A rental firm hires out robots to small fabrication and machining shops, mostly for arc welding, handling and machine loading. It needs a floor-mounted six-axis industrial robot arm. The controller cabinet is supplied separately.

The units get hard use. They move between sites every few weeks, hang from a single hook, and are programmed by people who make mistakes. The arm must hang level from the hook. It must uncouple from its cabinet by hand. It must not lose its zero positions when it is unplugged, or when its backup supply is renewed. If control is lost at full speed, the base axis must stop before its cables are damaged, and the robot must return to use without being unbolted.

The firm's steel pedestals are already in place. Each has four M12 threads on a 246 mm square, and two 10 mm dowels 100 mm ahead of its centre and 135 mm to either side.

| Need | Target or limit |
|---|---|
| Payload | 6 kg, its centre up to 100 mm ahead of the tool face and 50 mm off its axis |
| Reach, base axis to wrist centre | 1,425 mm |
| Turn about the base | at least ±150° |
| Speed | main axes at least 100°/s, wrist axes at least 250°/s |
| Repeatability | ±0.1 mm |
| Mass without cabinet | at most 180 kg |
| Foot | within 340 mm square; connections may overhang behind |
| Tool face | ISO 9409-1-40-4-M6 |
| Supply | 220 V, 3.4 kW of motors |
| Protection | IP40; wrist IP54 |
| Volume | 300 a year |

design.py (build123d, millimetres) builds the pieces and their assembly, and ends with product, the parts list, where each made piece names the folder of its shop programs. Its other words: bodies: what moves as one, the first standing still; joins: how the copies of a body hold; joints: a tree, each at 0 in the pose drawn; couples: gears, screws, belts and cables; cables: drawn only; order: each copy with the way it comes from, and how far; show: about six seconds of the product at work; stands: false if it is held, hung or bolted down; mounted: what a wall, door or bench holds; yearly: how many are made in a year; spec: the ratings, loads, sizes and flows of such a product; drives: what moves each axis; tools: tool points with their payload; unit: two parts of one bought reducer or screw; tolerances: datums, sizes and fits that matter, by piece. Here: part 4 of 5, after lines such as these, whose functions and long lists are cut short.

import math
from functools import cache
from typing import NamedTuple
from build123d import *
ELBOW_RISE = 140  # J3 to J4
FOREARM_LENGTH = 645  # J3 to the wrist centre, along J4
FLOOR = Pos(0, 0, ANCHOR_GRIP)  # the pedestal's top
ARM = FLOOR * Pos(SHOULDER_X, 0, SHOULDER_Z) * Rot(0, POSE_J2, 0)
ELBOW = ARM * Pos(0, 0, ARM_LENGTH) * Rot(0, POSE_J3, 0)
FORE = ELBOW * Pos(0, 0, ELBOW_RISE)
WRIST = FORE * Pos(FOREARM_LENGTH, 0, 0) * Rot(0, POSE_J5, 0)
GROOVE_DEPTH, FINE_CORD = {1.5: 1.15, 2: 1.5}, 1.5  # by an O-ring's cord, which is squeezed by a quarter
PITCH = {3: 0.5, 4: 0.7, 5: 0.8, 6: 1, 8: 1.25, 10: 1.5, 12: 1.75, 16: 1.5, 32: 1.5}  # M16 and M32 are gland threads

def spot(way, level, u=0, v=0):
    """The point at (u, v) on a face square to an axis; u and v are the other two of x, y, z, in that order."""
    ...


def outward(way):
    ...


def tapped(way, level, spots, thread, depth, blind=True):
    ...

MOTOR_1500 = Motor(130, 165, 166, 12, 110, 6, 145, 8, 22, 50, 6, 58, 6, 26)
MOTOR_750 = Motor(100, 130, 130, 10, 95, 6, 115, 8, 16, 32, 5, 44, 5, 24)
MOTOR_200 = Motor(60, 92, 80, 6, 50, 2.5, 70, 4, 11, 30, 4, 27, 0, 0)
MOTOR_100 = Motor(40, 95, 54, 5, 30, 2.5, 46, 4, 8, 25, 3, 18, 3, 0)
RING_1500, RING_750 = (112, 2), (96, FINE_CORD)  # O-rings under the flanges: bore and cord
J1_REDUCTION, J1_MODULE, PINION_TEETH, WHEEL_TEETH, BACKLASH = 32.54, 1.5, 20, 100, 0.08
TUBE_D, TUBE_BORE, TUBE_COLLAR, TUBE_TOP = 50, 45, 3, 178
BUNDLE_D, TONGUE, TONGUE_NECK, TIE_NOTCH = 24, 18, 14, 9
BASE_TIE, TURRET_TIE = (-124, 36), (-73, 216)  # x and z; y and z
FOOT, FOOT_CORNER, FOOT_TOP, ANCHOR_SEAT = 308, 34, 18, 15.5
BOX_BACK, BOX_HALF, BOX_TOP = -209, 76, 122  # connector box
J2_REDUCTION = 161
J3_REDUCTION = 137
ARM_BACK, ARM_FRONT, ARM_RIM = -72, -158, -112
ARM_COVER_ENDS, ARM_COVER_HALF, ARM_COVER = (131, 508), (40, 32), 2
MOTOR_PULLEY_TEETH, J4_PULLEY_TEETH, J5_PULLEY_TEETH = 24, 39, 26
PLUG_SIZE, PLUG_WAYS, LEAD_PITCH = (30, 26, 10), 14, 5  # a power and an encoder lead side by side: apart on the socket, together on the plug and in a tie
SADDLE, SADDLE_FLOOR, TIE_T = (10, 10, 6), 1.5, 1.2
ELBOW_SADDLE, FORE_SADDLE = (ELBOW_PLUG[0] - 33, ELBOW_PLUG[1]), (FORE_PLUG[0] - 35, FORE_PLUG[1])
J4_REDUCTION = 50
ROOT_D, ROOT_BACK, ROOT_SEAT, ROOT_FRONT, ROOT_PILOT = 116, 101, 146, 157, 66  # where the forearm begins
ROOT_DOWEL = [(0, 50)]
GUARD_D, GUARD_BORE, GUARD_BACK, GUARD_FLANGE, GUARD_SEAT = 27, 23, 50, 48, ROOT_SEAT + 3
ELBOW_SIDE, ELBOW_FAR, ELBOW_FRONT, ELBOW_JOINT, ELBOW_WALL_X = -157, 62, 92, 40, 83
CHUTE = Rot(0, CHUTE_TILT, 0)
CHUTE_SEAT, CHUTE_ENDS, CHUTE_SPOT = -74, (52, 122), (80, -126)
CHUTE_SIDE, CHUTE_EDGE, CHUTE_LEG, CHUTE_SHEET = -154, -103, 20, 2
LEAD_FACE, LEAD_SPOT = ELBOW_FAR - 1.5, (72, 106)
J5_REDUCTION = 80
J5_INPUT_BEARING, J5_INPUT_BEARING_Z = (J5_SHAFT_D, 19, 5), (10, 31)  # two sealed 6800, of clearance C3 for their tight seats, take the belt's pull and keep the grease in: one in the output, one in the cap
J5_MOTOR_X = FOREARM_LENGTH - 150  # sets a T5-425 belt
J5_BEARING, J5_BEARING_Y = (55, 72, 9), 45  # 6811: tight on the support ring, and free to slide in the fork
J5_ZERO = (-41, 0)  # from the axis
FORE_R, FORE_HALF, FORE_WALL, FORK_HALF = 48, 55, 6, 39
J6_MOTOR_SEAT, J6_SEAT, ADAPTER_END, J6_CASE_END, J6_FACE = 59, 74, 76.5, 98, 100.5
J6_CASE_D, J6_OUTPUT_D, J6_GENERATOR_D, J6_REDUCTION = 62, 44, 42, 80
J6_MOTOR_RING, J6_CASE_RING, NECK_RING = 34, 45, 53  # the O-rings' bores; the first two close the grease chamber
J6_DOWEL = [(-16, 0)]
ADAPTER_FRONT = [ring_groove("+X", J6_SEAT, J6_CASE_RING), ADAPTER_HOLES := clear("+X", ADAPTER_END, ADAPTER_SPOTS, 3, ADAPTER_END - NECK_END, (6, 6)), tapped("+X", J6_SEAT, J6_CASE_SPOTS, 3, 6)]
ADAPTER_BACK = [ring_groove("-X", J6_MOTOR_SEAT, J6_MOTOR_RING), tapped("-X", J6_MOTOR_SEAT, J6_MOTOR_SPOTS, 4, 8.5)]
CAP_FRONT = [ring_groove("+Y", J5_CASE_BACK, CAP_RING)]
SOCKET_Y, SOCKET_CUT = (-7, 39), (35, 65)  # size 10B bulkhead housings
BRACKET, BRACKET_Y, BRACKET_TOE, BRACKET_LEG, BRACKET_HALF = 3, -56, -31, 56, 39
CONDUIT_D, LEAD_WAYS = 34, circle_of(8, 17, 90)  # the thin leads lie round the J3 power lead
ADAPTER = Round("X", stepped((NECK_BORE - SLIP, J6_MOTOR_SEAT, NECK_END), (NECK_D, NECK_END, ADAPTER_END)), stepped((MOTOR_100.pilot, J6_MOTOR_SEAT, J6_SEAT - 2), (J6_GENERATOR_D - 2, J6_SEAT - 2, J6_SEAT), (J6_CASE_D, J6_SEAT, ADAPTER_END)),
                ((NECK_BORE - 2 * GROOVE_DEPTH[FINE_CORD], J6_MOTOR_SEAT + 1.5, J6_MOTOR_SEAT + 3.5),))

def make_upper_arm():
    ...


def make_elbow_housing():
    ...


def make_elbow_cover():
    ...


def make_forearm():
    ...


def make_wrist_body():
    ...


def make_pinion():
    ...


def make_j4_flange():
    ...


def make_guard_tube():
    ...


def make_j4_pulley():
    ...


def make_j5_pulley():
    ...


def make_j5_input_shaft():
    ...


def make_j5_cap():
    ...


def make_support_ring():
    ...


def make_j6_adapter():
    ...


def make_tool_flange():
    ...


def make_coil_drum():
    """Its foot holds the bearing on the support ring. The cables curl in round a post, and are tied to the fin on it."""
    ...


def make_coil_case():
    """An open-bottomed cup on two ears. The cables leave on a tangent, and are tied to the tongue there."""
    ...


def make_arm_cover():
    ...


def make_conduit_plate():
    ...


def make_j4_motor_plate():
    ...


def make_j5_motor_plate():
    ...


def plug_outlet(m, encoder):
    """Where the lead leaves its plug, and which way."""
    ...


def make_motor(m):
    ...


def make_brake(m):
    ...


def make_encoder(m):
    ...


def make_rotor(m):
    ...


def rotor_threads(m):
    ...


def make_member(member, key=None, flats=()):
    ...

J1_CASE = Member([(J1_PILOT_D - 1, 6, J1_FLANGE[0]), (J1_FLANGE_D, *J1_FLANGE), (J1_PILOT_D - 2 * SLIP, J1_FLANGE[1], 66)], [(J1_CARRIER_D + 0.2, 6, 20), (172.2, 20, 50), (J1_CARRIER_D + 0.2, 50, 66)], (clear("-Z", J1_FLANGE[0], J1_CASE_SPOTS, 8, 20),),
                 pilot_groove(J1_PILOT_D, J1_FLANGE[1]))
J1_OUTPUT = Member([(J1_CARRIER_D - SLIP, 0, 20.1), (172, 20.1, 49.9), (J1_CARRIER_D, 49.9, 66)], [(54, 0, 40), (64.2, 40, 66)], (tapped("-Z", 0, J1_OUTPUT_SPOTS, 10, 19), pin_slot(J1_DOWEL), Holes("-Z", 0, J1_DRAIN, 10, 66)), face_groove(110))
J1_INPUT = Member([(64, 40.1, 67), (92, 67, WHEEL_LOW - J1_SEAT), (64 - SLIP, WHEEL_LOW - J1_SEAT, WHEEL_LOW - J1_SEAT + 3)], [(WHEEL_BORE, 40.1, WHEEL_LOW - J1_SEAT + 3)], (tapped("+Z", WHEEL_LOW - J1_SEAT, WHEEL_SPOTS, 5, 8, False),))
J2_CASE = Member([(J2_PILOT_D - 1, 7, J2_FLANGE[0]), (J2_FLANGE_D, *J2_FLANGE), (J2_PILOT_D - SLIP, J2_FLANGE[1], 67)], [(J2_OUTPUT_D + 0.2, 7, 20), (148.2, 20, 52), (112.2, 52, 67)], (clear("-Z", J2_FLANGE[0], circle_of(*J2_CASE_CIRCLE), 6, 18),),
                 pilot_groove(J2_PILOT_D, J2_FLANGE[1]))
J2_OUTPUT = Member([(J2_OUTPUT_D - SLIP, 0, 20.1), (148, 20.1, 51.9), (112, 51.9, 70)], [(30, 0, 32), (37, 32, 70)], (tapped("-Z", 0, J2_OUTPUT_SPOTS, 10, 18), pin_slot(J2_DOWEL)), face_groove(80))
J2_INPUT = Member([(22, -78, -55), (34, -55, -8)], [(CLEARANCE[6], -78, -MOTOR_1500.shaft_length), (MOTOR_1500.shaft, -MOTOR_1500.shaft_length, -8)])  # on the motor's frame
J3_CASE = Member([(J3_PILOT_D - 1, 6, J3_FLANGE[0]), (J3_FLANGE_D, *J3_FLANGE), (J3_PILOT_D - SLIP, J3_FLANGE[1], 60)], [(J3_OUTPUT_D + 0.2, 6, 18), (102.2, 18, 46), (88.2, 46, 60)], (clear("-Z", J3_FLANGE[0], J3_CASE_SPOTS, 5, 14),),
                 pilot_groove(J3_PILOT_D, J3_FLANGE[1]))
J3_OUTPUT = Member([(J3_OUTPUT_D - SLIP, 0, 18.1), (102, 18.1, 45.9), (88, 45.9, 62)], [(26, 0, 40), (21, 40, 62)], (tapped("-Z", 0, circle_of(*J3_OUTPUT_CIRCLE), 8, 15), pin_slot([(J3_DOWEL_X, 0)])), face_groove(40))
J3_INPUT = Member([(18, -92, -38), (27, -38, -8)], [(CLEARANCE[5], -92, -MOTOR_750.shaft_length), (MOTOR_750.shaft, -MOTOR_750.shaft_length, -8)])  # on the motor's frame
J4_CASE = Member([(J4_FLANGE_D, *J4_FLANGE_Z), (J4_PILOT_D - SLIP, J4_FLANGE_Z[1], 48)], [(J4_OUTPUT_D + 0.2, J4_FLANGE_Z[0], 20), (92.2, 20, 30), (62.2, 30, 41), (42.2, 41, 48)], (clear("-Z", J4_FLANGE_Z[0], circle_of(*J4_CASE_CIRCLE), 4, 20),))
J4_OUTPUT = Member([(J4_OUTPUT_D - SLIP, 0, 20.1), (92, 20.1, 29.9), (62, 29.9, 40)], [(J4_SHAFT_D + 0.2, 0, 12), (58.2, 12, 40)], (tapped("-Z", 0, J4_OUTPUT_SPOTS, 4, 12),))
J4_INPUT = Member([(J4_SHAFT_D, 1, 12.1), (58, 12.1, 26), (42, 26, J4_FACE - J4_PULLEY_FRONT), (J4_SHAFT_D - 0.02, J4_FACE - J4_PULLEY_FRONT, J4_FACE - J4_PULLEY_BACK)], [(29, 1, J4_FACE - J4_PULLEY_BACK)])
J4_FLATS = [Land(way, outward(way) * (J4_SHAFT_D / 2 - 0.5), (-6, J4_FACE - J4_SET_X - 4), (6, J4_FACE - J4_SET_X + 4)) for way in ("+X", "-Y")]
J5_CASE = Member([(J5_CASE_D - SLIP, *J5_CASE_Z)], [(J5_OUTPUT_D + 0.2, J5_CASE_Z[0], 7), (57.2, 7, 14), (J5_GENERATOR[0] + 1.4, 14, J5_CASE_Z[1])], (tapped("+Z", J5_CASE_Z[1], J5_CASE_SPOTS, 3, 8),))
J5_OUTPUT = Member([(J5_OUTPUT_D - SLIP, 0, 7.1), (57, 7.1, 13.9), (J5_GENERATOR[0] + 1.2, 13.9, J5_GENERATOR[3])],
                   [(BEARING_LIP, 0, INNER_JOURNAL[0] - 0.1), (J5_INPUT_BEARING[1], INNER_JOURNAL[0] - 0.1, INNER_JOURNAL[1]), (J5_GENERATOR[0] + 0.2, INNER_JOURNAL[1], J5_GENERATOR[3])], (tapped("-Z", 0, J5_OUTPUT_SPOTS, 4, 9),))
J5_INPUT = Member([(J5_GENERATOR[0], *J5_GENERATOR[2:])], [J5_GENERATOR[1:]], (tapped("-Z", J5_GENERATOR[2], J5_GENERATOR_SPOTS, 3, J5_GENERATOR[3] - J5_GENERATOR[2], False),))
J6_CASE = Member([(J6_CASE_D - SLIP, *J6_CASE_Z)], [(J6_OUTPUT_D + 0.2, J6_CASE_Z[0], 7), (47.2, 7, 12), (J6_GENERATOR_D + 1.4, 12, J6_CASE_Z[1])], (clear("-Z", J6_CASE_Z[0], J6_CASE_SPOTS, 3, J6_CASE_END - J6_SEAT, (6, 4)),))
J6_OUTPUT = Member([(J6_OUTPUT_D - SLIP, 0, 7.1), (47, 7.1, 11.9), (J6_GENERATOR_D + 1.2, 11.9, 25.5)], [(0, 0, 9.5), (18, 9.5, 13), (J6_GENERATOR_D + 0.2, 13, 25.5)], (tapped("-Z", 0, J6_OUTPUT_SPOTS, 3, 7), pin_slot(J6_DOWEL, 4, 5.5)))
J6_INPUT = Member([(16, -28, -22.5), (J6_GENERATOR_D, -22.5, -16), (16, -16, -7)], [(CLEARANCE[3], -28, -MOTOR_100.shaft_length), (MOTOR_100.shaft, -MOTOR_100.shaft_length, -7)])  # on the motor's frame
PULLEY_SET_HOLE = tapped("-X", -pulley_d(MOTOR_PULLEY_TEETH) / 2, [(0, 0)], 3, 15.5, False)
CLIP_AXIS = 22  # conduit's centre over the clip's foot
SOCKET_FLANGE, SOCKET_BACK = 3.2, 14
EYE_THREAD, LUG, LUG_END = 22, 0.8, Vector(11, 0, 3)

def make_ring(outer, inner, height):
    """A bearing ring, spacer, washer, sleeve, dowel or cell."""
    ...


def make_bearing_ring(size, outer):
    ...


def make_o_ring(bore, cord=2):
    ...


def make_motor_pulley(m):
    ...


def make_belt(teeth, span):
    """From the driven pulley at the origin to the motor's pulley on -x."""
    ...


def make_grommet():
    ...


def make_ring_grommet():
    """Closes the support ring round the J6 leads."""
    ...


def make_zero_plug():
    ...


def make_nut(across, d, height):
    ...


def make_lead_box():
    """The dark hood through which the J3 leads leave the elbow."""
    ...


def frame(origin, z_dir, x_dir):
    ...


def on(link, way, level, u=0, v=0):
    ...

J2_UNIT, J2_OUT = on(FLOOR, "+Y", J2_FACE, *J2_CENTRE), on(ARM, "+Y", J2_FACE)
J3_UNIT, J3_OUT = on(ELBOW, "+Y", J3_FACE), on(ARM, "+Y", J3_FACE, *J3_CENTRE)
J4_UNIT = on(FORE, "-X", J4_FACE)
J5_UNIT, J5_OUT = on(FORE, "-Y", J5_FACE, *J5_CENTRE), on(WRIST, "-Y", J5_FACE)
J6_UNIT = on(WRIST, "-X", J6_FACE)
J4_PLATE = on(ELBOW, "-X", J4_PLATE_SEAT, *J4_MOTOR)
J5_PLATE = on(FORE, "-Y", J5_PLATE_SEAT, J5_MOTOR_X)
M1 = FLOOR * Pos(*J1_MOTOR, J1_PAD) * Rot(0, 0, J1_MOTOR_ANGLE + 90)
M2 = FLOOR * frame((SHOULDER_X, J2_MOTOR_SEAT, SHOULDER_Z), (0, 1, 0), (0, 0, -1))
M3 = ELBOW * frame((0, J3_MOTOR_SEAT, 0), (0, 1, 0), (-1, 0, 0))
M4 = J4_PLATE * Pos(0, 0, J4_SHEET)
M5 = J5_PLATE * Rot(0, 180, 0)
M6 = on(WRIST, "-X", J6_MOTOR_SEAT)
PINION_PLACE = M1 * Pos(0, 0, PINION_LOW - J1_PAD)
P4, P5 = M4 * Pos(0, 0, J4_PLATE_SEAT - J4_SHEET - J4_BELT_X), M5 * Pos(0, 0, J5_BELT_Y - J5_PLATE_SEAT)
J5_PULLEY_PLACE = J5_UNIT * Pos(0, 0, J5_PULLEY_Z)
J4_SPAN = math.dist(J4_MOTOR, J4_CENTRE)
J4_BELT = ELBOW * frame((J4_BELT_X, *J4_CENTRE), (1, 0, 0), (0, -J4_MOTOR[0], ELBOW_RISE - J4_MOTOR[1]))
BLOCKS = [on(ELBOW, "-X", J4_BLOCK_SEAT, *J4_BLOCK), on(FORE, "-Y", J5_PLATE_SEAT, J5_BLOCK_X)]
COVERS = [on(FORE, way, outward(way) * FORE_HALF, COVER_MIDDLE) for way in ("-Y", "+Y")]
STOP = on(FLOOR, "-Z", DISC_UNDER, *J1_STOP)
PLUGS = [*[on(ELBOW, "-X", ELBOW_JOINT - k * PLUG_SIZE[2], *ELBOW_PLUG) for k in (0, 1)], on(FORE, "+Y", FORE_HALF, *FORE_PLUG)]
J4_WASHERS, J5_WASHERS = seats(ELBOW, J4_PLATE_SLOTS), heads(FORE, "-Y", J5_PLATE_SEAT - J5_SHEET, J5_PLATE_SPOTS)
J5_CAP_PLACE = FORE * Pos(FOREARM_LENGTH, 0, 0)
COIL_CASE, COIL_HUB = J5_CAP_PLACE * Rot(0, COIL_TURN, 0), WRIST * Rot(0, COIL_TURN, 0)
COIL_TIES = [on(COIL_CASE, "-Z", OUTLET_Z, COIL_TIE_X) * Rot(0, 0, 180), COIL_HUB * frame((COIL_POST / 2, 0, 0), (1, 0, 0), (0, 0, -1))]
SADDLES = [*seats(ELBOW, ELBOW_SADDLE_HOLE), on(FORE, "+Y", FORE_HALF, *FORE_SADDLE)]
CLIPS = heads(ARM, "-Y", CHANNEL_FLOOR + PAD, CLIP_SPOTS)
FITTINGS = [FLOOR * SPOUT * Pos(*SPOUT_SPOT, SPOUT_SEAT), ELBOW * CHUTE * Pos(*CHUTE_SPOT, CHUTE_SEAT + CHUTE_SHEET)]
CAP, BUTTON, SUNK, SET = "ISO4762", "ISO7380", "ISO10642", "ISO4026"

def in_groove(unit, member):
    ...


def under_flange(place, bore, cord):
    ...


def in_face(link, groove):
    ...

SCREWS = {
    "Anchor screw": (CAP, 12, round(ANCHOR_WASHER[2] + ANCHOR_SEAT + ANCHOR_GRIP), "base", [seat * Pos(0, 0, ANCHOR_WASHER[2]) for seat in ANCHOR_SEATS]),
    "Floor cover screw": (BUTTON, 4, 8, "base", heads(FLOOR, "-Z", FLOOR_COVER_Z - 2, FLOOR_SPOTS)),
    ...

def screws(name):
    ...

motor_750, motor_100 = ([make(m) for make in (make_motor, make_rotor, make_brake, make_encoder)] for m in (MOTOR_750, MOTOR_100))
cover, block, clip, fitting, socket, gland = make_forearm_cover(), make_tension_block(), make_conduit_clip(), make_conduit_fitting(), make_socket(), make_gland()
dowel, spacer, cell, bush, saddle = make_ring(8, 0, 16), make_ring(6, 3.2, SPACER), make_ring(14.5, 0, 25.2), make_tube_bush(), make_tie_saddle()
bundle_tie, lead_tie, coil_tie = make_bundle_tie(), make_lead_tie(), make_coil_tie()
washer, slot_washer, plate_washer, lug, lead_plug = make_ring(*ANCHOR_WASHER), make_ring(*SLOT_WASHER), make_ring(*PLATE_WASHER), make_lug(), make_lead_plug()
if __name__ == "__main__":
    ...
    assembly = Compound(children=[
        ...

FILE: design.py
        *[place * motor_750[2] for place in (M1, M3)],  # Brake 750 W
        *[place * motor_750[3] for place in (M1, M3)],  # Encoder 750 W
        *[under_flange(place, *RING_750) for place in (M1, M3)],  # Motor O-ring
        PINION_PLACE * make_pinion(),  # Pinion-1
        M2 * make_motor(MOTOR_1500),  # Motor 1500 W-1
        M2 * make_rotor(MOTOR_1500),  # Rotor 1500 W-1
        M2 * make_brake(MOTOR_1500),  # Brake 1500 W-1
        M2 * make_encoder(MOTOR_1500),  # Encoder 1500 W-1
        under_flange(M2, *RING_1500),  # J2 motor O-ring-1
        M2 * make_member(J2_INPUT, MOTOR_1500),  # J2 input gear-1
        J2_UNIT * make_member(J2_CASE),  # J2 reducer case-1
        in_groove(J2_UNIT, J2_CASE),  # J2 case O-ring-1
        J2_OUT * make_member(J2_OUTPUT),  # J2 reducer output-1
        in_groove(J2_OUT, J2_OUTPUT),  # J2 output O-ring-1
        ARM * make_upper_arm(),  # Upper arm-1
        on(ARM, "-Y", ARM_FRONT + ARM_COVER) * make_arm_cover(),  # Arm cover-1
        *[place * clip for place in CLIPS],  # Conduit clip
        J3_OUT * make_member(J3_OUTPUT),  # J3 reducer output-1
        in_groove(J3_OUT, J3_OUTPUT),  # J3 output O-ring-1
        J3_UNIT * make_member(J3_CASE),  # J3 reducer case-1
        in_groove(J3_UNIT, J3_CASE),  # J3 case O-ring-1
        M3 * make_member(J3_INPUT, MOTOR_750),  # J3 input gear-1
        ELBOW * make_elbow_housing(),  # Elbow housing-1
        ELBOW * make_elbow_cover(),  # Elbow cover-1
        ELBOW * CHUTE * frame((0, 0, CHUTE_SEAT + CHUTE_SHEET), (0, 0, -1), (0, 1, 0)) * make_conduit_plate(),  # Conduit plate-1
        FITTINGS[1] * Pos(0, 0, -CHUTE_SHEET - 5) * make_nut(35, 32, 5),  # Fitting nut-1
        on(ELBOW, "+Y", LEAD_FACE, *LEAD_SPOT) * make_grommet(),  # Lead grommet-1
        ELBOW * make_lead_box(),  # Lead hood-1
        J4_PLATE * make_j4_motor_plate(),  # J4 motor plate-1
        *[place * slot_washer for place in J4_WASHERS],  # J4 plate washer
        *[place * lead_plug for place in PLUGS],  # Lead plug
        *[place * saddle for place in SADDLES],  # Tie saddle
        *[place * lead_tie for place in SADDLES],  # Lead tie
        *[place * block for place in BLOCKS],  # Tension block
        M4 * make_motor(MOTOR_200),  # Motor 200 W-1
        M4 * make_rotor(MOTOR_200),  # Rotor 200 W-1
        M4 * make_brake(MOTOR_200),  # Brake 200 W-1
        M4 * make_encoder(MOTOR_200),  # Encoder 200 W-1
        P4 * make_motor_pulley(MOTOR_200),  # J4 motor pulley-1
        J4_BELT * make_belt(J4_PULLEY_TEETH, J4_SPAN),  # J4 belt-1
        FORE * make_j4_pulley(),  # J4 pulley-1
        J4_UNIT * make_member(J4_INPUT, flats=J4_FLATS),  # J4 wave generator-1
        J4_UNIT * make_member(J4_CASE),  # J4 reducer case-1
        J4_UNIT * make_member(J4_OUTPUT),  # J4 reducer output-1
        FORE * make_j4_flange(),  # J4 flange-1
        FORE * make_guard_tube(),  # Guard tube-1
        on(FORE, "+X", ROOT_SEAT - 6, *ROOT_DOWEL[0]) * make_ring(5, 0, 12),  # Forearm dowel-1
        FORE * make_forearm(),  # Forearm-1
        on(J5_CAP_PLACE, "-Y", -FORE_HALF, *J5_ZERO) * make_zero_plug(),  # Zero hole plug-1
        *[place * cover for place in COVERS],  # Forearm cover
        J5_PLATE * make_j5_motor_plate(),  # J5 motor plate-1
        *[place * plate_washer for place in J5_WASHERS],  # J5 plate washer
        *[place * motor_100[0] for place in (M5, M6)],  # Motor 100 W
        *[place * motor_100[1] for place in (M5, M6)],  # Rotor 100 W
        *[place * motor_100[2] for place in (M5, M6)],  # Brake 100 W
        *[place * motor_100[3] for place in (M5, M6)],  # Encoder 100 W
        P5 * make_motor_pulley(MOTOR_100),  # J5 motor pulley-1
        J5_PULLEY_PLACE * make_belt(J5_PULLEY_TEETH, FOREARM_LENGTH - J5_MOTOR_X),  # J5 belt-1
        J5_PULLEY_PLACE * make_j5_pulley(),  # J5 pulley-1

        J5_UNIT * make_member(J5_INPUT),  # J5 wave generator-1
        J5_UNIT * make_j5_input_shaft(),  # J5 input shaft-1
        J5_CAP_PLACE * make_j5_cap(),  # J5 cap-1
        in_face(J5_CAP_PLACE, CAP_FRONT[0]),  # J5 cap O-ring-1
        J5_UNIT * make_member(J5_CASE),  # J5 reducer case-1
        J5_OUT * make_member(J5_OUTPUT),  # J5 reducer output-1
        *[J5_UNIT * Pos(0, 0, z) * make_bearing_ring(J5_INPUT_BEARING, False) for z in J5_INPUT_BEARING_Z],  # J5 input inner ring
        *[J5_UNIT * Pos(0, 0, z) * make_bearing_ring(J5_INPUT_BEARING, True) for z in J5_INPUT_BEARING_Z],  # J5 input outer ring
        WRIST * make_wrist_body(),  # Wrist body-1
        WRIST * make_support_ring(),  # Support ring-1
        COIL_HUB * make_ring_grommet(),  # Ring grommet-1
        on(WRIST, "+Y", J5_BEARING_Y) * make_bearing_ring(J5_BEARING, False),  # J5 bearing inner ring-1
        on(WRIST, "+Y", J5_BEARING_Y) * make_bearing_ring(J5_BEARING, True),  # J5 bearing outer ring-1
        COIL_HUB * make_coil_drum(),  # Coil drum-1
        COIL_CASE * make_coil_case(),  # Coil case-1
        *[place * coil_tie for place in COIL_TIES],  # Coil tie
        WRIST * make_j6_adapter(),  # J6 adapter-1
        on(WRIST, "+X", sum(ADAPTER.grooves[0][1:]) / 2) * make_o_ring(NECK_RING, FINE_CORD),  # Adapter O-ring-1
        in_face(WRIST, ADAPTER_BACK[0]),  # J6 motor O-ring-1
        in_face(WRIST, ADAPTER_FRONT[0]),  # J6 case O-ring-1
        M6 * make_member(J6_INPUT, MOTOR_100),  # J6 wave generator-1
        J6_UNIT * make_member(J6_CASE),  # J6 reducer case-1
        J6_UNIT * make_member(J6_OUTPUT),  # J6 reducer output-1
        WRIST * make_tool_flange(),  # Tool flange-1
        on(WRIST, "+X", J6_FACE - 5, *J6_DOWEL[0]) * make_ring(4, 0, 10),  # Flange dowel-1
        *screws("Anchor screw"),  # Anchor screw
        *screws("Floor cover screw"),  # Floor cover screw
        *screws("Connector plate screw"),  # Connector plate screw
        *screws("Socket screw"),  # Socket screw
        *screws("Bracket screw"),  # Bracket screw
        *screws("Earth screw"),  # Earth screw
        *screws("Base earth screw"),  # Base earth screw
        *screws("Board screw"),  # Board screw
        *screws("Holder screw"),  # Holder screw
        *screws("J1 output screw"),  # J1 output screw
        *screws("J1 case screw"),  # J1 case screw
        *screws("Centre gear screw"),  # Centre gear screw
        *screws("J1 motor screw"),  # J1 motor screw
        *screws("Pinion screw"),  # Pinion screw
        *screws("Turret grease plug"),  # Turret grease plug
        *screws("Stop screw"),  # Stop screw
        *screws("Tie bracket screw"),  # Tie bracket screw
        *screws("Turret cover screw"),  # Turret cover screw
        *screws("J2 case screw"),  # J2 case screw
        *screws("J2 motor screw"),  # J2 motor screw
        *screws("J2 gear screw"),  # J2 gear screw
        *screws("J2 output screw"),  # J2 output screw
        *screws("Clip screw"),  # Clip screw
        *screws("Arm earth screw"),  # Arm earth screw
        *screws("Arm cover screw"),  # Arm cover screw
        *screws("J3 output screw"),  # J3 output screw
        *screws("Arm grease plug"),  # Arm grease plug
        *screws("J3 case screw"),  # J3 case screw
        *screws("J3 motor screw"),  # J3 motor screw
        *screws("J3 gear screw"),  # J3 gear screw
        *screws("Elbow grease plug"),  # Elbow grease plug
        *screws("Lead hood screw"),  # Lead hood screw
        *screws("J4 case screw"),  # J4 case screw
        *screws("J4 motor screw"),  # J4 motor screw
        *screws("J4 plate screw"),  # J4 plate screw
        *screws("J4 block screw"),  # J4 block screw
        *screws("J4 jack screw"),  # J4 jack screw
        *screws("J4 motor set screw"),  # J4 motor set screw
        *screws("J4 pulley set screw"),  # J4 pulley set screw
        *screws("Elbow cover screw"),  # Elbow cover screw
        *screws("Elbow plug screw"),  # Elbow plug screw
        *screws("Elbow saddle screw"),  # Elbow saddle screw
        *screws("Conduit plate screw, thread lock"),  # Conduit plate screw, thread lock
        *screws("J4 output screw"),  # J4 output screw
        *screws("Guard tube screw"),  # Guard tube screw
        *screws("Forearm screw"),  # Forearm screw
        *screws("J5 generator screw"),  # J5 generator screw
        *screws("J5 case screw"),  # J5 case screw
        *screws("J5 cap screw"),  # J5 cap screw
        *screws("J5 motor screw"),  # J5 motor screw
        *screws("J5 plate screw, thread lock"),  # J5 plate screw, thread lock
        *screws("J5 block screw"),  # J5 block screw
        *screws("J5 jack screw"),  # J5 jack screw
        *screws("J5 motor set screw"),  # J5 motor set screw
        *screws("J5 pulley set screw"),  # J5 pulley set screw
        *screws("Near cover screw"),  # Near cover screw
        *screws("Far cover screw"),  # Far cover screw
        *screws("Forearm plug screw"),  # Forearm plug screw
        *screws("Forearm saddle screw"),  # Forearm saddle screw
        *screws("Coil case screw"),  # Coil case screw
        *screws("J5 output screw"),  # J5 output screw
        *screws("Support ring screw"),  # Support ring screw
        *screws("Coil drum screw"),  # Coil drum screw
        *screws("Adapter screw"),  # Adapter screw
        *screws("J6 motor screw"),  # J6 motor screw
        *screws("J6 case screw"),  # J6 case screw
        *screws("J6 generator screw"),  # J6 generator screw
        *screws("Tool flange screw"),  # Tool flange screw
    ])


# ================================================================ product
ORANGE, BLACK, STEEL = "#e2461c paint", "black paint", "steel"
PAINTED_SCREWS = ("Turret cover screw", "J2 output screw", "J3 output screw", "Arm grease plug", "J4 plate screw", "Forearm screw")  # their heads are sprayed with the robot
X, Y, Z = Vector(1, 0, 0), Vector(0, 1, 0), Vector(0, 0, 1)


def point(link, *xyz):
    return [round(c, 3) for c in (link * Pos(*xyz)).position]


def way(link, direction):
    return [round(c, 6) for c in (link * Pos(Vector(direction).normalized())).position - link.position]


def threads(*holes):
    return [{"male": False, "d": h.d, "pitch": PITCH[h.d], "from": list(spot(h.way, h.level, *s)), "to": list(spot(h.way, h.level - outward(h.way) * h.depth, *s))} for h in holes if h.kind == "tap" for s in h.spots]


def made(name, material, finish):
    return {name: {"folder": name.lower().replace(" ", "_"), "material": material, "finish": finish}}


def bought(name, what, finish, grams, material="steel C45", tapped_holes=(), male=None):
    listed = threads(*tapped_holes) + ([{"male": True, "d": male[0], "pitch": PITCH[male[0]], "from": [0, 0, 0], "to": [0, 0, -male[1]]}] if male else [])
    return {name: {"bought": what, "finish": finish, "material": material, "grams": grams, **({"threads": listed} if listed else {})}}


def servo(watts, m, ratings, grams):
    what = f"AC servo motor {watts} W 220 V, {m.frame} frame, 3000 rpm rated and 5000 rpm at most, {ratings}, plain pilot, keyed{' and tapped' if m.end_thread else ''} shaft {m.shaft} x {m.shaft_length} with shaft seal, 17-bit multi-turn absolute encoder"
    return {**bought(f"Motor {watts} W", what, BLACK, round(grams * 0.55), "aluminium 6061-T6"), **bought(f"Rotor {watts} W", what, STEEL, round(grams * 0.2), tapped_holes=rotor_threads(m)),
            **bought(f"Brake {watts} W", what, BLACK, round(grams * 0.19)), **bought(f"Encoder {watts} W", what, BLACK, round(grams * 0.06), "PBT-GF30")}


def reducer(what, *members):
    return {k: v for name, member, finish, grams in members for k, v in bought(name, what, finish, grams, "alloy steel 42CrMo4", member.holes).items()}


# The foundry delivers the iron castings annealed or stress-relieved and the aluminium ones in temper T6; the 42CrMo4 bar is bought quenched and tempered
PIECES = {
    **made("Base", "cast iron", ORANGE), **made("Turret", "ductile iron", ORANGE), **made("Upper arm", "ductile iron", ORANGE),
    **made("Elbow housing", "aluminium A356", ORANGE), **made("Elbow cover", "aluminium A356", ORANGE), **made("Forearm", "aluminium A356", ORANGE),
    **made("Forearm cover", "aluminium A356", ORANGE), **made("Wrist body", "aluminium A356", ORANGE),
    **made("Cable tube", "steel C45", "blackened steel"), **made("Centre gear", "alloy steel 42CrMo4", STEEL), **made("Pinion", "alloy steel 42CrMo4", STEEL),
    **made("J4 flange", "aluminium 6061-T6", ORANGE), **made("Guard tube", "acetal (POM)", "white plastic"),
    **made("J4 pulley", "aluminium 6061-T6", "aluminium"), **made("J5 pulley", "aluminium 6061-T6", "aluminium"),
    **made("Support ring", "steel C45", "blackened steel"), **made("J6 adapter", "aluminium 6061-T6", ORANGE), **made("Tool flange", "steel C45", "blackened steel"),
    **made("Tension block", "mild steel S235", "zinc steel"), **made("J4 motor plate", "mild steel S235", "zinc steel"), **made("J5 motor plate", "mild steel S235", "zinc steel"),
    **made("Floor cover", "steel DC01", "zinc steel"), **made("Connector plate", "mild steel S235", ORANGE), **made("Turret cover", "steel DC01", ORANGE),
    **made("Arm cover", "steel DC01", ORANGE), **made("Conduit plate", "steel DC01", ORANGE), **made("Battery bracket", "steel DC01", "zinc steel"),
    **made("Stop pin", "alloy steel 42CrMo4", "blackened steel"), **made("Battery board", "FR4", "green plastic"),
    **made("J5 cap", "aluminium 6061-T6", "aluminium"), **made("J5 input shaft", "steel C45", "blackened steel"), **made("Tie bracket", "steel DC01", "zinc steel"),
    **made("Coil drum", "PA12", "white plastic"), **made("Coil case", "PA12", "white plastic"),
    **servo(1500, MOTOR_1500, "4.78 N m rated, 14.3 peak, 24 V brake 12 N m", 7800), **servo(750, MOTOR_750, "2.39 N m rated, 7.2 peak, 24 V brake 4 N m", 3900),
    **servo(200, MOTOR_200, "0.64 N m rated, 1.9 peak, 24 V brake 1.3 N m", 1200), **servo(100, MOTOR_100, "0.32 N m rated, 0.95 peak, 24 V brake 0.35 N m", 620),
    **reducer(f"hollow cycloidal reducer RV-50C, {J1_REDUCTION}:1, 490 N m, with angular-contact main bearings and lip seal",
              ("J1 reducer case", J1_CASE, STEEL, 4800), ("J1 reducer carrier", J1_OUTPUT, STEEL, 9200), ("J1 reducer input", J1_INPUT, STEEL, 450)),
    **reducer(f"cycloidal reducer RV-60N, {J2_REDUCTION}:1, 600 N m, with angular-contact main bearings and lip seal",
              ("J2 reducer case", J2_CASE, STEEL, 2900), ("J2 reducer output", J2_OUTPUT, STEEL, 6000), ("J2 input gear", J2_INPUT, STEEL, 250)),
    **reducer(f"cycloidal reducer RV-25N, {J3_REDUCTION}:1, 245 N m, with angular-contact main bearings and lip seal",
              ("J3 reducer case", J3_CASE, ORANGE, 1400), ("J3 reducer output", J3_OUTPUT, STEEL, 2400), ("J3 input gear", J3_INPUT, STEEL, 180)),
    **reducer(f"hollow strain wave reducer size 25, {J4_REDUCTION}:1, with crossed-roller bearing, input shaft on two ball bearings, and seals",
              ("J4 reducer case", J4_CASE, STEEL, 850), ("J4 reducer output", J4_OUTPUT, STEEL, 800), ("J4 wave generator", J4_INPUT, STEEL, 400)),
    **reducer(f"flat strain wave reducer size 20, {J5_REDUCTION}:1, 24 N m rated and 51 peak, 70 x 30, with crossed-roller bearing and output seal",
              ("J5 reducer case", J5_CASE, STEEL, 350), ("J5 reducer output", J5_OUTPUT, STEEL, 230), ("J5 wave generator", J5_INPUT, STEEL, 70)),
    **reducer(f"flat strain wave reducer size 17, {J6_REDUCTION}:1, 15 N m rated and 29 peak, 62 x 26.5, with crossed-roller bearing, output seal and a keyed hub of bore 8",
              ("J6 reducer case", J6_CASE, ORANGE, 245), ("J6 reducer output", J6_OUTPUT, STEEL, 145), ("J6 wave generator", J6_INPUT, STEEL, 70)),
    **bought("J5 input inner ring", "sealed ball bearing 6800-2RS C3, 10 x 19 x 5", STEEL, 2, "bearing steel 100Cr6"), **bought("J5 input outer ring", "sealed ball bearing 6800-2RS C3, 10 x 19 x 5", STEEL, 3.5, "bearing steel 100Cr6"),
    **bought("J1 bearing inner ring", "ball bearing 6813, 65 x 85 x 10", STEEL, 50, "bearing steel 100Cr6"), **bought("J1 bearing outer ring", "ball bearing 6813, 65 x 85 x 10", STEEL, 80, "bearing steel 100Cr6"),
    **bought("J5 bearing inner ring", "sealed ball bearing 6811-2RS, 55 x 72 x 9", STEEL, 33, "bearing steel 100Cr6"), **bought("J5 bearing outer ring", "sealed ball bearing 6811-2RS, 55 x 72 x 9", STEEL, 50, "bearing steel 100Cr6"),
    **bought("J1 lip seal", "rotary shaft seal 50 x 65 x 8", "black rubber", 18, "rubber NBR"),
    **bought("J4 motor pulley", "flanged T5 timing pulley, 24 teeth, bore 11 with keyway", "aluminium", 35, "aluminium 6061-T6", [PULLEY_SET_HOLE]),
    **bought("J5 motor pulley", "flanged T5 timing pulley, 24 teeth, bore 8 with keyway", "aluminium", 37, "aluminium 6061-T6", [PULLEY_SET_HOLE]),
    **bought("J4 belt", "toothed belt T5-280, 10 wide", "black rubber", 7, "rubber CR"), **bought("J5 belt", "toothed belt T5-425, 10 wide", "black rubber", 10, "rubber CR"),
    **bought("Stop buffer", "polyurethane tube 17.5 x 22, 30 long, 90 Shore A", "black rubber", 5, "TPU"), **bought("Stop peg", "hardened dowel pin ISO 8734 A 16 m6 x 55", STEEL, 87, "bearing steel 100Cr6"),
    **bought("Eye bolt", "lifting eye bolt JIS B 1168 M12, 220 kg", "zinc steel", 120, male=(12, EYE_THREAD)),
    **bought("Conduit fitting", "conduit fitting M32 x 1.5 for high-flex corrugated polyurethane conduit NW29, with split nine-way sealing insert", "black plastic", 14, "PA6", male=(32, 9)),
    **bought("Fitting nut", "lock nut M32 x 1.5", "brass", 12, "brass C360", [tapped("+Z", 5, [(0, 0)], 32, 5)]),
    **bought("Conduit clip", "conduit clip NW29", "black plastic", 7, "PA6"), **bought("Lead hood", "angled cable outlet hood 40 x 30", "dark grey plastic", 45, "PA6-GF30"),
    **bought("Power socket", "heavy-duty bulkhead socket size 10B, modular insert with 3 poles of 40 A, 20 of 16 A, 4 of 10 A and earth, 400 V", "grey paint", 170, "aluminium A380"),
    **bought("Encoder socket", "heavy-duty bulkhead socket size 10B, 42 poles, 10 A 250 V", "grey paint", 170, "aluminium A380"),
    **bought("Cell holder", "holder for two 1/2 AA cells, with leads and plugs", "black plastic", 9, "ABS"), **bought("Backup cell", "lithium thionyl chloride primary cell ER14250, 3.6 V 1.2 Ah", "purple plastic", 10, "stainless steel 304"),
    **bought("Board spacer", "nylon spacer 6 x 3.2 x 5", "white plastic", 0.1, "PA6"), **bought("Earth lug", "crimp ring terminal M5 for 2.5 mm2, tinned", "zinc steel", 1, "brass C360"),
    **bought("Lead grommet", "split two-way cable grommet for a 16 hole", "black rubber", 2, "rubber NBR"),
    **bought("Ring grommet", "split sealing insert for two flat cables, for a 30 hole", "black rubber", 5, "rubber NBR"),
    **bought("Zero hole plug", "push-in rubber blanking plug for a 4 hole", "black rubber", 0.2, "rubber NBR"),
    **bought("Tube bush", "push-in end bush for a 50 x 2.5 tube", "white plastic", 7, "PA6"), **bought("Tie saddle", "cable tie saddle for an M3 screw", "white plastic", 0.5, "PA6"),
    **bought("Bundle tie", "cable tie 7.6 wide", "black plastic", 1.5, "PA6"), **bought("Lead tie", "cable tie 4.8 wide", "black plastic", 0.4, "PA6"), **bought("Coil tie", "cable tie 3.6 wide", "black plastic", 0.3, "PA6"),
    **bought("Lead plug", "keyed and latched in-line plug and socket, 6 power and 6 signal poles, 250 V 5 A", "white plastic", 8, "PA6"),
    **bought("Grease banjo", "banjo fitting M10 for a 6 mm grease hose", "zinc steel", 22, male=(10, 8)), **bought("Grease nipple", "bulkhead grease nipple M10 for a 6 mm grease hose", "zinc steel", 12, male=(10, 10)),
    **bought("J4 plate washer", "large washer ISO 7093 5.3 x 15 x 1.2", ORANGE, 1.5), **bought("Earth washer", "serrated lock washer DIN 6798 A 5.3", "zinc steel", 0.3, "spring steel"),
    "Cable gland": {"bought": "GLAND M16", "finish": "black plastic"}, "Earth nut": {"bought": "ISO4032 M5"}, "Anchor washer": {"bought": "ISO7089 M12", "finish": "zinc steel"},
    "Dowel": {"bought": "ISO2338 8x16"}, "Forearm dowel": {"bought": "ISO2338 5x12"}, "Flange dowel": {"bought": "ISO2338 4x10"}, "J5 plate washer": {"bought": "ISO7089 M4", "finish": "zinc steel"},
    "Motor O-ring": {"bought": "ORING 96x1.5"}, "J2 motor O-ring": {"bought": "ORING 112x2"}, "Adapter O-ring": {"bought": "ORING 53x1.5"}, "J1 carrier O-ring": {"bought": "ORING 110x2"},
    "J5 cap O-ring": {"bought": "ORING 54x1.5"}, "J6 motor O-ring": {"bought": "ORING 34x1.5"}, "J6 case O-ring": {"bought": "ORING 45x1.5"},
    "J1 case O-ring": {"bought": "ORING 181x2"}, "J2 case O-ring": {"bought": "ORING 157x2"}, "J3 case O-ring": {"bought": "ORING 110x2"}, "J2 output O-ring": {"bought": "ORING 80x2"}, "J3 output O-ring": {"bought": "ORING 40x2"},
    **{name: {"bought": f"{standard} M{d}x{length}", "finish": ORANGE if name in PAINTED_SCREWS else "blackened steel"} for name, (standard, d, length, _, _) in SCREWS.items()},
}


def one(*names):
    return [name if name[-2] == "-" else name + "-1" for name in names]


def several(name, count=None):
    return [f"{name}-{k + 1}" for k in range(count or len(SCREWS[name][4]))]


def stator_side(watts, k=1):
    return [f"{part} {watts} W-{k}" for part in ("Motor", "Brake", "Encoder")]


BODIES = {
    "base": one("Base"),
    "turret": one("Turret", "Turret cover", "Eye bolt", "Tie bracket", "Bundle tie-2", *several("Cable gland", 4), "Stop pin", "Stop buffer", "Conduit fitting-1", "J1 reducer case", "J1 case O-ring", "J1 bearing outer ring", "J1 lip seal",
                  "Motor O-ring-1", "J2 motor O-ring", "J2 reducer case", "J2 case O-ring", *stator_side(750), *stator_side(1500)),
    "J1 input": one("J1 reducer input", "Centre gear", "J1 bearing inner ring"),
    "J1 rotor": one("Rotor 750 W-1", "Pinion"),
    "J2 rotor": one("Rotor 1500 W", "J2 input gear"),
    "upper arm": one("Upper arm", "Arm cover", "J2 reducer output", "J3 reducer output", "J2 output O-ring", "J3 output O-ring", "Dowel-2", "Dowel-3", "Earth lug-3", "Conduit clip-1", "Conduit clip-2"),
    "J3 rotor": one("Rotor 750 W-2", "J3 input gear"),
    "elbow": one("Elbow housing", "Elbow cover", "Conduit plate", "Conduit fitting-2", "Fitting nut", "Lead grommet", "Lead hood", "J3 reducer case", "J3 case O-ring", "Motor O-ring-2", "J4 motor plate", "Tension block-1",
                 "J4 belt", "J4 reducer case", *several("J4 plate washer", 4), *several("Lead plug", 2), "Tie saddle-1", "Lead tie-1", *stator_side(750, 2), *stator_side(200)),
    "J4 rotor": one("Rotor 200 W", "J4 motor pulley"),
    "J4 input": one("J4 wave generator", "J4 pulley"),
    "forearm": one("Forearm", "Forearm cover-1", "Forearm cover-2", "J4 reducer output", "J4 flange", "Guard tube", "Forearm dowel", "Zero hole plug", "J5 motor plate", "Tension block-2", "J5 belt",
                   "J5 reducer case", "J5 cap", "J5 cap O-ring", "J5 input outer ring-2", "J5 bearing outer ring", *several("J5 plate washer", 4), "Lead plug-3", "Tie saddle-2", "Lead tie-2", "Coil case", "Coil tie-1", *stator_side(100)),
    "J5 rotor": one("Rotor 100 W-1", "J5 motor pulley"),
    "J5 input": one("J5 input shaft", "J5 wave generator", "J5 pulley", *several("J5 input inner ring", 2)),
    "wrist": one("Wrist body", "J5 reducer output", "J5 input outer ring-1", "Support ring", "Ring grommet", "J5 bearing inner ring", "Coil drum", "Coil tie-2", "J6 adapter", "Adapter O-ring",
                 "J6 motor O-ring", "J6 case O-ring", "J6 reducer case", *stator_side(100, 2)),
    "J6 rotor": one("Rotor 100 W-2", "J6 wave generator"),
    "flange": one("Tool flange", "Flange dowel", "J6 reducer output"),
}
for screw_name, (*_, body_name, _) in SCREWS.items():
    BODIES[body_name] += several(screw_name)


def hinge(name, parent, child, link, axis, travel=None, pose=0):
    return {"name": name, "type": "hinge", "on": parent, "moves": child, "at": point(link, 0, 0, 0), "axis": way(link, axis), **({"range": [end - pose for end in travel]} if travel else {})}


# ---------------------------------------------------------------- order of assembly
def put(names, link=FLOOR, direction=Z, travel=60):
    return {"put": [n if n[0] == "@" else one(n)[0] for n in ([names] if isinstance(names, str) else names)], "from": way(link, direction), "travel": travel}


def drive_in(*names):
    """One step for each direction that the screws of a name come from."""
    steps = []
    for name in names:
        _, _, length, _, places = SCREWS[name]
        ways = [way(place, Z) for place in places]
        for direction in [w for k, w in enumerate(ways) if w not in ways[:k]]:
            steps.append({"put": [copy for copy, w in zip(several(name), ways) if w == direction], "from": direction, "travel": length + (12 if SCREWS[name][0] == SET else 2)})
    return steps


def from_the_sides(copies, length, link, direction, first):
    """Screws or washers under an overhang: half of them are brought in from each side."""
    half = len(copies) // 2
    return [{"put": some, "path": [[(length + 2) * c for c in way(link, direction)], [0, side * 90, 0]]} for some, side in ((copies[:half], first), (copies[half:], -first))]


def tie(*names):
    return [{"put": one(name), "in_place": "tied"} for name in names]


def group(name, first, *steps):
    return {"group": name, "steps": [{"put": one(*first)}, *steps]}


def whole_motor(watts, k=1):
    return [*stator_side(watts, k), f"Rotor {watts} W-{k}"]


# The J6 motor is plugged to its two flat leads on the bench; they are drawn out through the support ring as the motor goes in, and wound on the drum
# J1's input sleeve comes loose with its reducer, like the input gears of J2 and J3. It is screwed to the centre gear first, since the bearing covers the screws;
# the bearing is then pressed on with the gear's web on a ring anvil, so no force passes through the reducer
# The cable tube goes through the lip seal with its greased lead-in first; its upper bush is pushed in afterwards, from the turret's side box
# O-rings are stuck into their seats with grease
# Covers, the connector plate and the forearm's root are bedded on liquid flange sealant, which is not drawn
ORDER = [
    group("J1 input", ["Centre gear"], put("J1 reducer input", FLOOR, -Z), *drive_in("Centre gear screw"), put(["J1 bearing inner ring", "J1 bearing outer ring"])),
    group("J1 reducer", ["J1 reducer carrier", "J1 reducer case"], put("@J1 input"), put("J1 case O-ring"), put("J1 carrier O-ring", FLOOR, -Z)),
    *[group(f"{axis} reducer", [f"{axis} reducer case", f"{axis} reducer output"], put(f"{axis} case O-ring", unit), put(f"{axis} output O-ring", unit, -Z)) for axis, unit in (("J2", J2_UNIT), ("J3", J3_UNIT))],
    group("stop", ["Stop pin"], put("Stop buffer", STOP)),
    group("J1 motor", whole_motor(750), put("Pinion", M1, -Z), *drive_in("Pinion screw")),
    group("J2 motor", whole_motor(1500), put("J2 input gear", M2, -Z), *drive_in("J2 gear screw")),
    group("J3 motor", whole_motor(750, 2), put("J3 input gear", M3, -Z), *drive_in("J3 gear screw")),
    group("cable tube", ["Cable tube"], put("Tube bush-1", FLOOR, -Z)),
    group("turret", ["Turret"], put("J1 lip seal", FLOOR, -Z, 80), put("@J1 reducer", FLOOR, -Z, 80), *drive_in("J1 case screw")),
    group("connector plate", ["Connector plate"], put("Battery bracket", FLOOR, X), put("Earth washer", FLOOR, -X), *drive_in("Bracket screw", "Earth screw"), *[put(name, FLOOR, X) for name in ("Earth lug-1", "Earth lug-2", "Earth nut")], put(several("Board spacer", 4), FLOOR, Y),
          put("Battery board", FLOOR, Y), *drive_in("Board screw"), put("Cell holder", FLOOR, Y), *drive_in("Holder screw"), put(several("Backup cell", 2), FLOOR, Y),
          put(["Power socket", "Encoder socket"], FLOOR, -X), *drive_in("Socket screw"), *tie("Bundle tie-1")),
    group("J4 reducer", ["J4 reducer case", "J4 reducer output", "J4 wave generator"], put("J4 pulley", FORE, -X), *drive_in("J4 pulley set screw")),
    group("J4 motor", whole_motor(200), put("J4 motor plate", M4, -Z), *drive_in("J4 motor screw"), put("J4 motor pulley", M4, -Z), *drive_in("J4 motor set screw"),
          {"put": one("J4 belt"), "in_place": "wound"}),
    group("elbow", ["Elbow housing"], put("@J3 reducer", ELBOW, -Y, 180), *drive_in("J3 case screw"), put("Motor O-ring-2", ELBOW, Y), put("@J3 motor", ELBOW, Y, 120), *drive_in("J3 motor screw", "Elbow grease plug"),
          put("@J4 reducer", FORE, X), *drive_in("J4 case screw"), put("@J4 motor", ELBOW, -X), put(several("J4 plate washer", 4), ELBOW, X), *drive_in("J4 plate screw"),
          put("Tension block-1", ELBOW, -X), *drive_in("J4 block screw", "J4 jack screw"), put("Lead plug-1", ELBOW, -X), put("Lead plug-2", ELBOW, -X), *drive_in("Elbow plug screw"),
          put("Tie saddle-1", ELBOW, -X), *drive_in("Elbow saddle screw"),
          put("J4 flange", FORE, X), *drive_in("J4 output screw"), put("Guard tube", FORE, X, 120), *drive_in("Guard tube screw"),
          put("Forearm dowel", FORE, X), put("Lead grommet", ELBOW, Y), put("Lead hood", ELBOW, Y), *drive_in("Lead hood screw")),
    group("conduit plate", ["Conduit plate"], put("Conduit fitting-2", FITTINGS[1]), put("Fitting nut", FITTINGS[1], -Z)),
    group("elbow cover", ["Elbow cover"], put("@conduit plate", FITTINGS[1]), *drive_in("Conduit plate screw, thread lock")),
    group("J5 motor", whole_motor(100), put("J5 motor plate", M5, -Z), *drive_in("J5 motor screw"), put("J5 motor pulley", M5, -Z), *drive_in("J5 motor set screw")),
    group("J5 input", ["J5 input shaft"], put("J5 wave generator", J5_UNIT), *drive_in("J5 generator screw"),
          put(["J5 input inner ring-1", "J5 input outer ring-1"], J5_UNIT, -Z), put(["J5 input inner ring-2", "J5 input outer ring-2"], J5_UNIT)),
    group("J5 cap", ["J5 cap"], put("J5 cap O-ring", FORE, Y)),
    group("J5 reducer", ["J5 reducer case", "J5 reducer output"], put("@J5 input", J5_UNIT), put("@J5 cap", J5_UNIT), *drive_in("J5 case screw"), put("J5 pulley", J5_UNIT), *drive_in("J5 pulley set screw")),
    group("J6 adapter", ["J6 adapter"], put("Adapter O-ring", WRIST, -X), put("J6 motor O-ring", WRIST, -X), put("J6 case O-ring", WRIST, X)),
    group("J6 unit", whole_motor(100, 2), put("@J6 adapter", WRIST, X), *drive_in("J6 motor screw"), put("J6 wave generator", WRIST, X), *drive_in("J6 generator screw")),
    group("support ring", ["Support ring"], put(["J5 bearing inner ring", "J5 bearing outer ring"], FORE, Y)),
    group("tool flange", ["Tool flange"], put("Flange dowel", WRIST, -X)),
    group("forearm", ["Forearm"], put("Wrist body", FORE, X, 120), put("@J5 reducer", FORE, -Y), *drive_in("J5 cap screw", "J5 output screw"),
          put("@support ring", FORE, Y), *drive_in("Support ring screw"), put("@J6 unit", WRIST, X, 130), *drive_in("Adapter screw"), put("Ring grommet", FORE, Y),
          put("Coil drum", FORE, Y), *drive_in("Coil drum screw"), *tie("Coil tie-2"), put("Coil case", FORE, Y), *drive_in("Coil case screw"), *tie("Coil tie-1"),
          put("Lead plug-3", FORE, Y), *drive_in("Forearm plug screw"), put("Tie saddle-2", FORE, Y), *drive_in("Forearm saddle screw"),
          put(["J6 reducer case", "J6 reducer output"], WRIST, X), *drive_in("J6 case screw"), put("@tool flange", WRIST, X), *drive_in("Tool flange screw"),
          put("@J5 motor", FORE, -Y, 120), put(several("J5 plate washer", 4), FORE, -Y), *drive_in("J5 plate screw, thread lock"),
          put("Tension block-2", FORE, -Y), *drive_in("J5 block screw"), {"put": one("J5 belt"), "in_place": "wound"}, *drive_in("J5 jack screw")),
    {"put": one("Base")}, put("Dowel-1"), put("Stop peg", travel=120), put("@turret", travel=120), *drive_in("J1 output screw"), put("@cable tube", FLOOR, -Z, 190), put("Grease banjo", FLOOR, -Z), put("Grease nipple", FLOOR, Y),
    {"put": one("Tube bush-2"), "path": [[0, 0, 30], [0, -200, 0]]},
    put("Earth lug-4", FLOOR, -X, 90), put("Earth lug-5", FLOOR, -X, 90), *drive_in("Base earth screw"), put("Floor cover", FLOOR, -Z), *drive_in("Floor cover screw"),
    *from_the_sides(several("Anchor washer", 4), FOOT_TOP - ANCHOR_SEAT, FLOOR, Z, -1), *from_the_sides(several("Anchor screw"), SCREWS["Anchor screw"][2], FLOOR, Z, -1),
    *drive_in("Turret grease plug"), put("Motor O-ring-1"), put("@J1 motor", travel=120), *drive_in("J1 motor screw"), put(several("Cable gland", 2), FLOOR, Y, 10), put(several("Cable gland", 4)[2:], FLOOR, -Y, 120),
    put("Tie bracket", FLOOR, -Y, 120), *drive_in("Tie bracket screw"), put("Eye bolt"), put("Conduit fitting-1", FITTINGS[0], Z, 20),
    put("@J2 reducer", FLOOR, -Y, 90), *drive_in("J2 case screw"), put("J2 motor O-ring", FLOOR, Y), put("@J2 motor", FLOOR, Y, 160), *drive_in("J2 motor screw"),
    group("upper arm", ["Upper arm"], put(several("Conduit clip", 2), ARM, -Y), put("Earth lug-3", ARM, -Y),
          *drive_in("Clip screw", "Arm earth screw", "Arm grease plug"), put(["Dowel-2", "Dowel-3"], ARM, Y)),
    put("@upper arm", ARM, -Y), *drive_in("J2 output screw"), put("@elbow", ARM, Y), *drive_in("J3 output screw"), put("@forearm", FORE, X),
    *from_the_sides(several("Forearm screw"), SCREWS["Forearm screw"][2], FORE, X, 1),
    put("@stop", travel=120), *drive_in("Stop screw"), *tie("Bundle tie-2", "Lead tie-1", "Lead tie-2"),
    put("@connector plate", FLOOR, -X, 110), *drive_in("Connector plate screw"), put("Turret cover", FLOOR, -Y), *drive_in("Turret cover screw"), put("Arm cover", ARM, -Y), *drive_in("Arm cover screw"),
    put("@elbow cover", ELBOW, -X, 100), *drive_in("Elbow cover screw"), put("Zero hole plug", FORE, -Y), put("Forearm cover-1", FORE, -Y), *drive_in("Near cover screw"), put("Forearm cover-2", FORE, Y), *drive_in("Far cover screw"),
]

# Supply rails; all but the cells' are fused in the controller's cabinet and led through the two sockets on the base:
#   motor phases: six servo drives on 220 V, 3.4 kW in all; the stop button drops their contactor and the brake supply
#   24 V, 2.5 A: the six spring-applied brakes, each on its drive's brake output
#   5 V, 0.6 A: the six encoders, each on its drive's RS-485 input
#   3.6 V, 0.3 mA: two cells, through the battery board's diodes and fuse, keep the encoders' turn counts; their feed is spliced to the six backup pairs behind the encoder socket
#   earth: from the power socket to the stud on the connector plate, on to the base and the upper arm, and in each power cable to its motor's case
# In the power socket J2's phases take the 40 A poles and the other fifteen phases 16 A poles; six brake feeds and three shared returns take the nine that are left.
# The round leads are robot cable for torsion of 360 degrees a metre each way. J1 twists them by 170 degrees over 0.52 m or more between its two ties, and J4 by 210 over 0.64 m between its two.
# The cables are threaded bare, and their crimped contacts are pushed into sockets and plugs afterwards; ties that only bundle them are left out
# Axis  drive (rated / peak)  power cable: three phases, earth and brake pair  encoder cable: 5 V, data and backup pairs
#   J1   4.0 / 12 A            4 x 0.75 + 2 x 0.3 mm2, 7 across                  3 x 2 x 0.14 mm2, 4.5 across
#   J2   7.5 / 22 A            4 x 1.5 + 2 x 0.5 mm2, 9 across                   the same
#   J3   4.0 / 12 A            4 x 0.75 + 2 x 0.3 mm2, 7 across                  the same
#   J4   1.6 / 4.8 A           4 x 0.3 + 2 x 0.2 mm2, 5 across                   the same
#   J5   1.1 / 3.3 A           4 x 0.3 + 2 x 0.2 mm2, 5 across                   the same
#   J6   1.1 / 3.3 A           4 x 0.3 + 2 x 0.2 mm2, 5 across                   the same
#        and over J5:          6 x 0.2 mm2, high-flex flat, 2 x 8                3 x 2 x 0.08 mm2, high-flex flat, 2 x 8
POWER_D, ENCODER_D = {1: 7, 2: 9, 3: 7, 4: 5, 5: 5, 6: 5}, 4.5
MOTORS = {1: ("turret", M1, MOTOR_750), 2: ("turret", M2, MOTOR_1500), 3: ("elbow", M3, MOTOR_750), 4: ("elbow", M4, MOTOR_200), 5: ("forearm", M5, MOTOR_100), 6: ("wrist", M6, MOTOR_100)}
LINKS = {"base": FLOOR, "turret": FLOOR, "upper arm": ARM, "elbow": ELBOW, "forearm": FORE, "wrist": WRIST}


def via(body, at, heading, link=None):
    link = link or LINKS[body]
    return [body, point(link, *at), way(link, heading)]


def plug(axis, encoder):
    body, place, m = MOTORS[axis]
    outlet, heading = plug_outlet(m, encoder)
    return via(body, outlet, -heading, place)


def bundled(body, line, left, up):
    """A lead's own line in a bundle that lies about level; the bundle's line has rows of place and heading."""
    sides = [Z.cross(Vector(heading)).normalized() for _, heading in line]
    return [via(body, Vector(at) + side * left + Vector(heading).normalized().cross(side) * up, heading) for (at, heading), side in zip(line, sides)]


def beside(path, offset):
    """A lead's own line in a bundle that runs across y: offset is in the plane of its bends, and along y."""
    return [[body, [round(c, 3) for c in Vector(at) + Vector(heading).cross(Y).normalized() * offset[0] + Y * offset[1]], heading] for body, at, heading in path]


# Two loops, each from its fitting to beyond a clip. They bow away from the arm, with length to spare where their ends are farthest apart.
# At the ends of the ranges the lower one bends to a radius of 65 and the upper one to 43, which is six diameters of the thickest lead in it; the conduit is a wearing part.
CONDUIT_TAIL = 30
CONDUIT = [
    via("turret", (0, 0, 3), Z, FITTINGS[0]), via("turret", (166, -168, 400), (0.15, -0.08, 1)), via("upper arm", (0, 0, CLIP_AXIS), Y, CLIPS[0]), via("upper arm", (0, 0, CLIP_AXIS), Y, CLIPS[1]),
    via("upper arm", (-1, -136, 510), (-0.06, -0.1, 1)), via("upper arm", (-18, -153, 574), (-0.48, -0.05, 0.88)), via("upper arm", (-47, -138, 634), (-0.12, 0.3, 0.95)), via("elbow", (0, 0, 3), -Z, FITTINGS[1]),
]

# each lead's place in the tied bundle (x, y in the J1 tube) and in the conduit
IN_TUBE = {(1, 0): (-6, -5.5), (1, 1): (-9.5, -0.5), (2, 0): (2, -7), (2, 1): (9, -4), (3, 0): (5.5, 1), (3, 1): (-1, -0.5), (4, 0): (1, 9.5), (4, 1): (-5.5, 1.5), (5, 0): (-1.5, 4.5), (5, 1): (-8, 5.5), (6, 0): (6, 7.5), (6, 1): (-4, 8.5), "earth": (10.5, -0.5)}
IN_CONDUIT = {(3, 0): (0, 0), **dict(zip([(6, 0), (6, 1), (5, 1), (3, 1), (4, 0), (4, 1), (5, 0), "earth"], LEAD_WAYS))}


def up_the_tube(x, y):
    """From tie to tie: round a loop under the deck, which lets the connector plate be drawn out for the cells, and up the J1 tube into the turret's side box."""
    tie_y = BRACKET_Y + BRACKET + BUNDLE_D / 2
    loop = [*[((BASE_TIE[0] + u, tie_y, BASE_TIE[1]), X) for u in (-4, 4)], ((-66, -62, 21), (1, -0.4, -0.15)), ((26, -80, 19), X), ((74, -39, 19), Y), ((33, 0, 19), -X)]
    return [*bundled("base", loop, -y, x), via("base", (x, y, 52), Z), via("turret", (x, y, TUBE_TOP - 3), Z), *[via("turret", (x, v, TURRET_TIE[1] + y), -Y) for v in (-41, TURRET_TIE[0] - 4)]]


def trunk(axis, encoder):
    x, y = IN_TUBE[axis, encoder]
    return [via("base", (BOX_BACK + SOCKET_BACK, SOCKET_Y[0] + 4 - y if encoder else SOCKET_Y[1] + 1.5 * y, 50 + 1.2 * x), X), *up_the_tube(x, y)]


def to_the_arm(name):
    """Across the side box and through the lower loop."""
    a, b = IN_CONDUIT[name]
    return [via("turret", (38, b - 120, 220 + a), (1, -0.15, 0.3)), *beside([via("turret", (0, 0, -9), Z, FITTINGS[0]), *CONDUIT[1:3]], (a, b))]


def up_the_arm(axis, encoder):
    """On through the upper loop into the elbow, and under the J4 motor."""
    a, b = offset = IN_CONDUIT[axis, encoder]
    return [*to_the_arm((axis, encoder)), *beside([*CONDUIT[3:-1], via("elbow", (0, 0, -4), -Z, FITTINGS[1])], offset),
            via("elbow", (28 - 0.9 * b - a, b / 2 - 108, 119 + a / 2), (0.6, 0.8, -0.15)), via("elbow", (36 - 1.5 * b, -70, 106 + a / 2), (0, 1, -0.2))]


def at_plug(k, encoder, end):
    """A lead's place on an in-line plug: end is +1 on the socket's side."""
    return via("elbow" if k < 2 else "forearm", (end * PLUG_SIZE[0] / 2, (encoder - 0.5) * (PLUG_WAYS if end > 0 else LEAD_PITCH), PLUG_SIZE[2] / 2), -X if k < 2 else X, PLUGS[k])


def round_the_elbow(axis, encoder):
    """A slack loop to the plugs, which lets the cover be drawn back."""
    x = ELBOW_JOINT - (axis - 4.5) * PLUG_SIZE[2]
    return [via("elbow", (x - 2, 8, 103 + 6 * encoder), Y), via("elbow", (x - 2, 50 - 5 * encoder, 158 - 12 * encoder), Z), at_plug(axis - 5, encoder, 1)]


def in_tie(k, layer, encoder):
    """A lead's way through the tie in the elbow or on the far cheek."""
    way_in = 1 if k else -1
    return [via("forearm" if k else "elbow", (way_in * x, (encoder - 0.5) * LEAD_PITCH, SADDLE[2] + (layer + 0.5) * LEAD_PITCH), way_in * X, SADDLES[k]) for x in (-2.5, 2.5)]


def into_forearm(axis, encoder):
    """From the plugs through the guard tube and along the forearm, where J4 twists the leads from tie to tie."""
    left, up = (5.5 - axis) * LEAD_PITCH, (0.5 - encoder) * LEAD_PITCH
    loop = [((10, -43, 185), -X), ((-13, -19, 175), (0, 1, -0.7)), ((14, 9, 152), (1, 0, -0.6)), ((GUARD_BACK + 8, 0, ELBOW_RISE), X)]
    along = [((220, 0, 0), X), ((J5_MOTOR_X - 30, 60, FORE_SADDLE[1]), (1, 0.2, 0))]
    return [at_plug(axis - 5, encoder, -1), *in_tie(0, axis - 5, encoder), *bundled("elbow", loop, left, up), *bundled("forearm", along, left, up), *in_tie(1, 6 - axis, encoder)]


def back_to_j5(encoder):
    """From the tie, over the plug and in through the window."""
    x, r = FORE_SADDLE[0] + 2.5, 17 + LEAD_PITCH * encoder
    turn_back = [via("forearm", (x + r, 69, 4.5), Z), via("forearm", (x, 66, 4.5 + r), (-1, -0.2, 0))]
    if encoder:
        return [*turn_back, via("forearm", (490, 50, 30), (-1, -0.8, 0)), via("forearm", (466, 22, 28), (-0.1, -1, -0.15)), via("forearm", (466, 7, 12.5), (0.15, 0, -1))]
    return [*turn_back, via("forearm", (490, 58, 19), (-1, -0.4, -0.1)), via("forearm", (470, 34, 13), (0, -1, -0.3))]
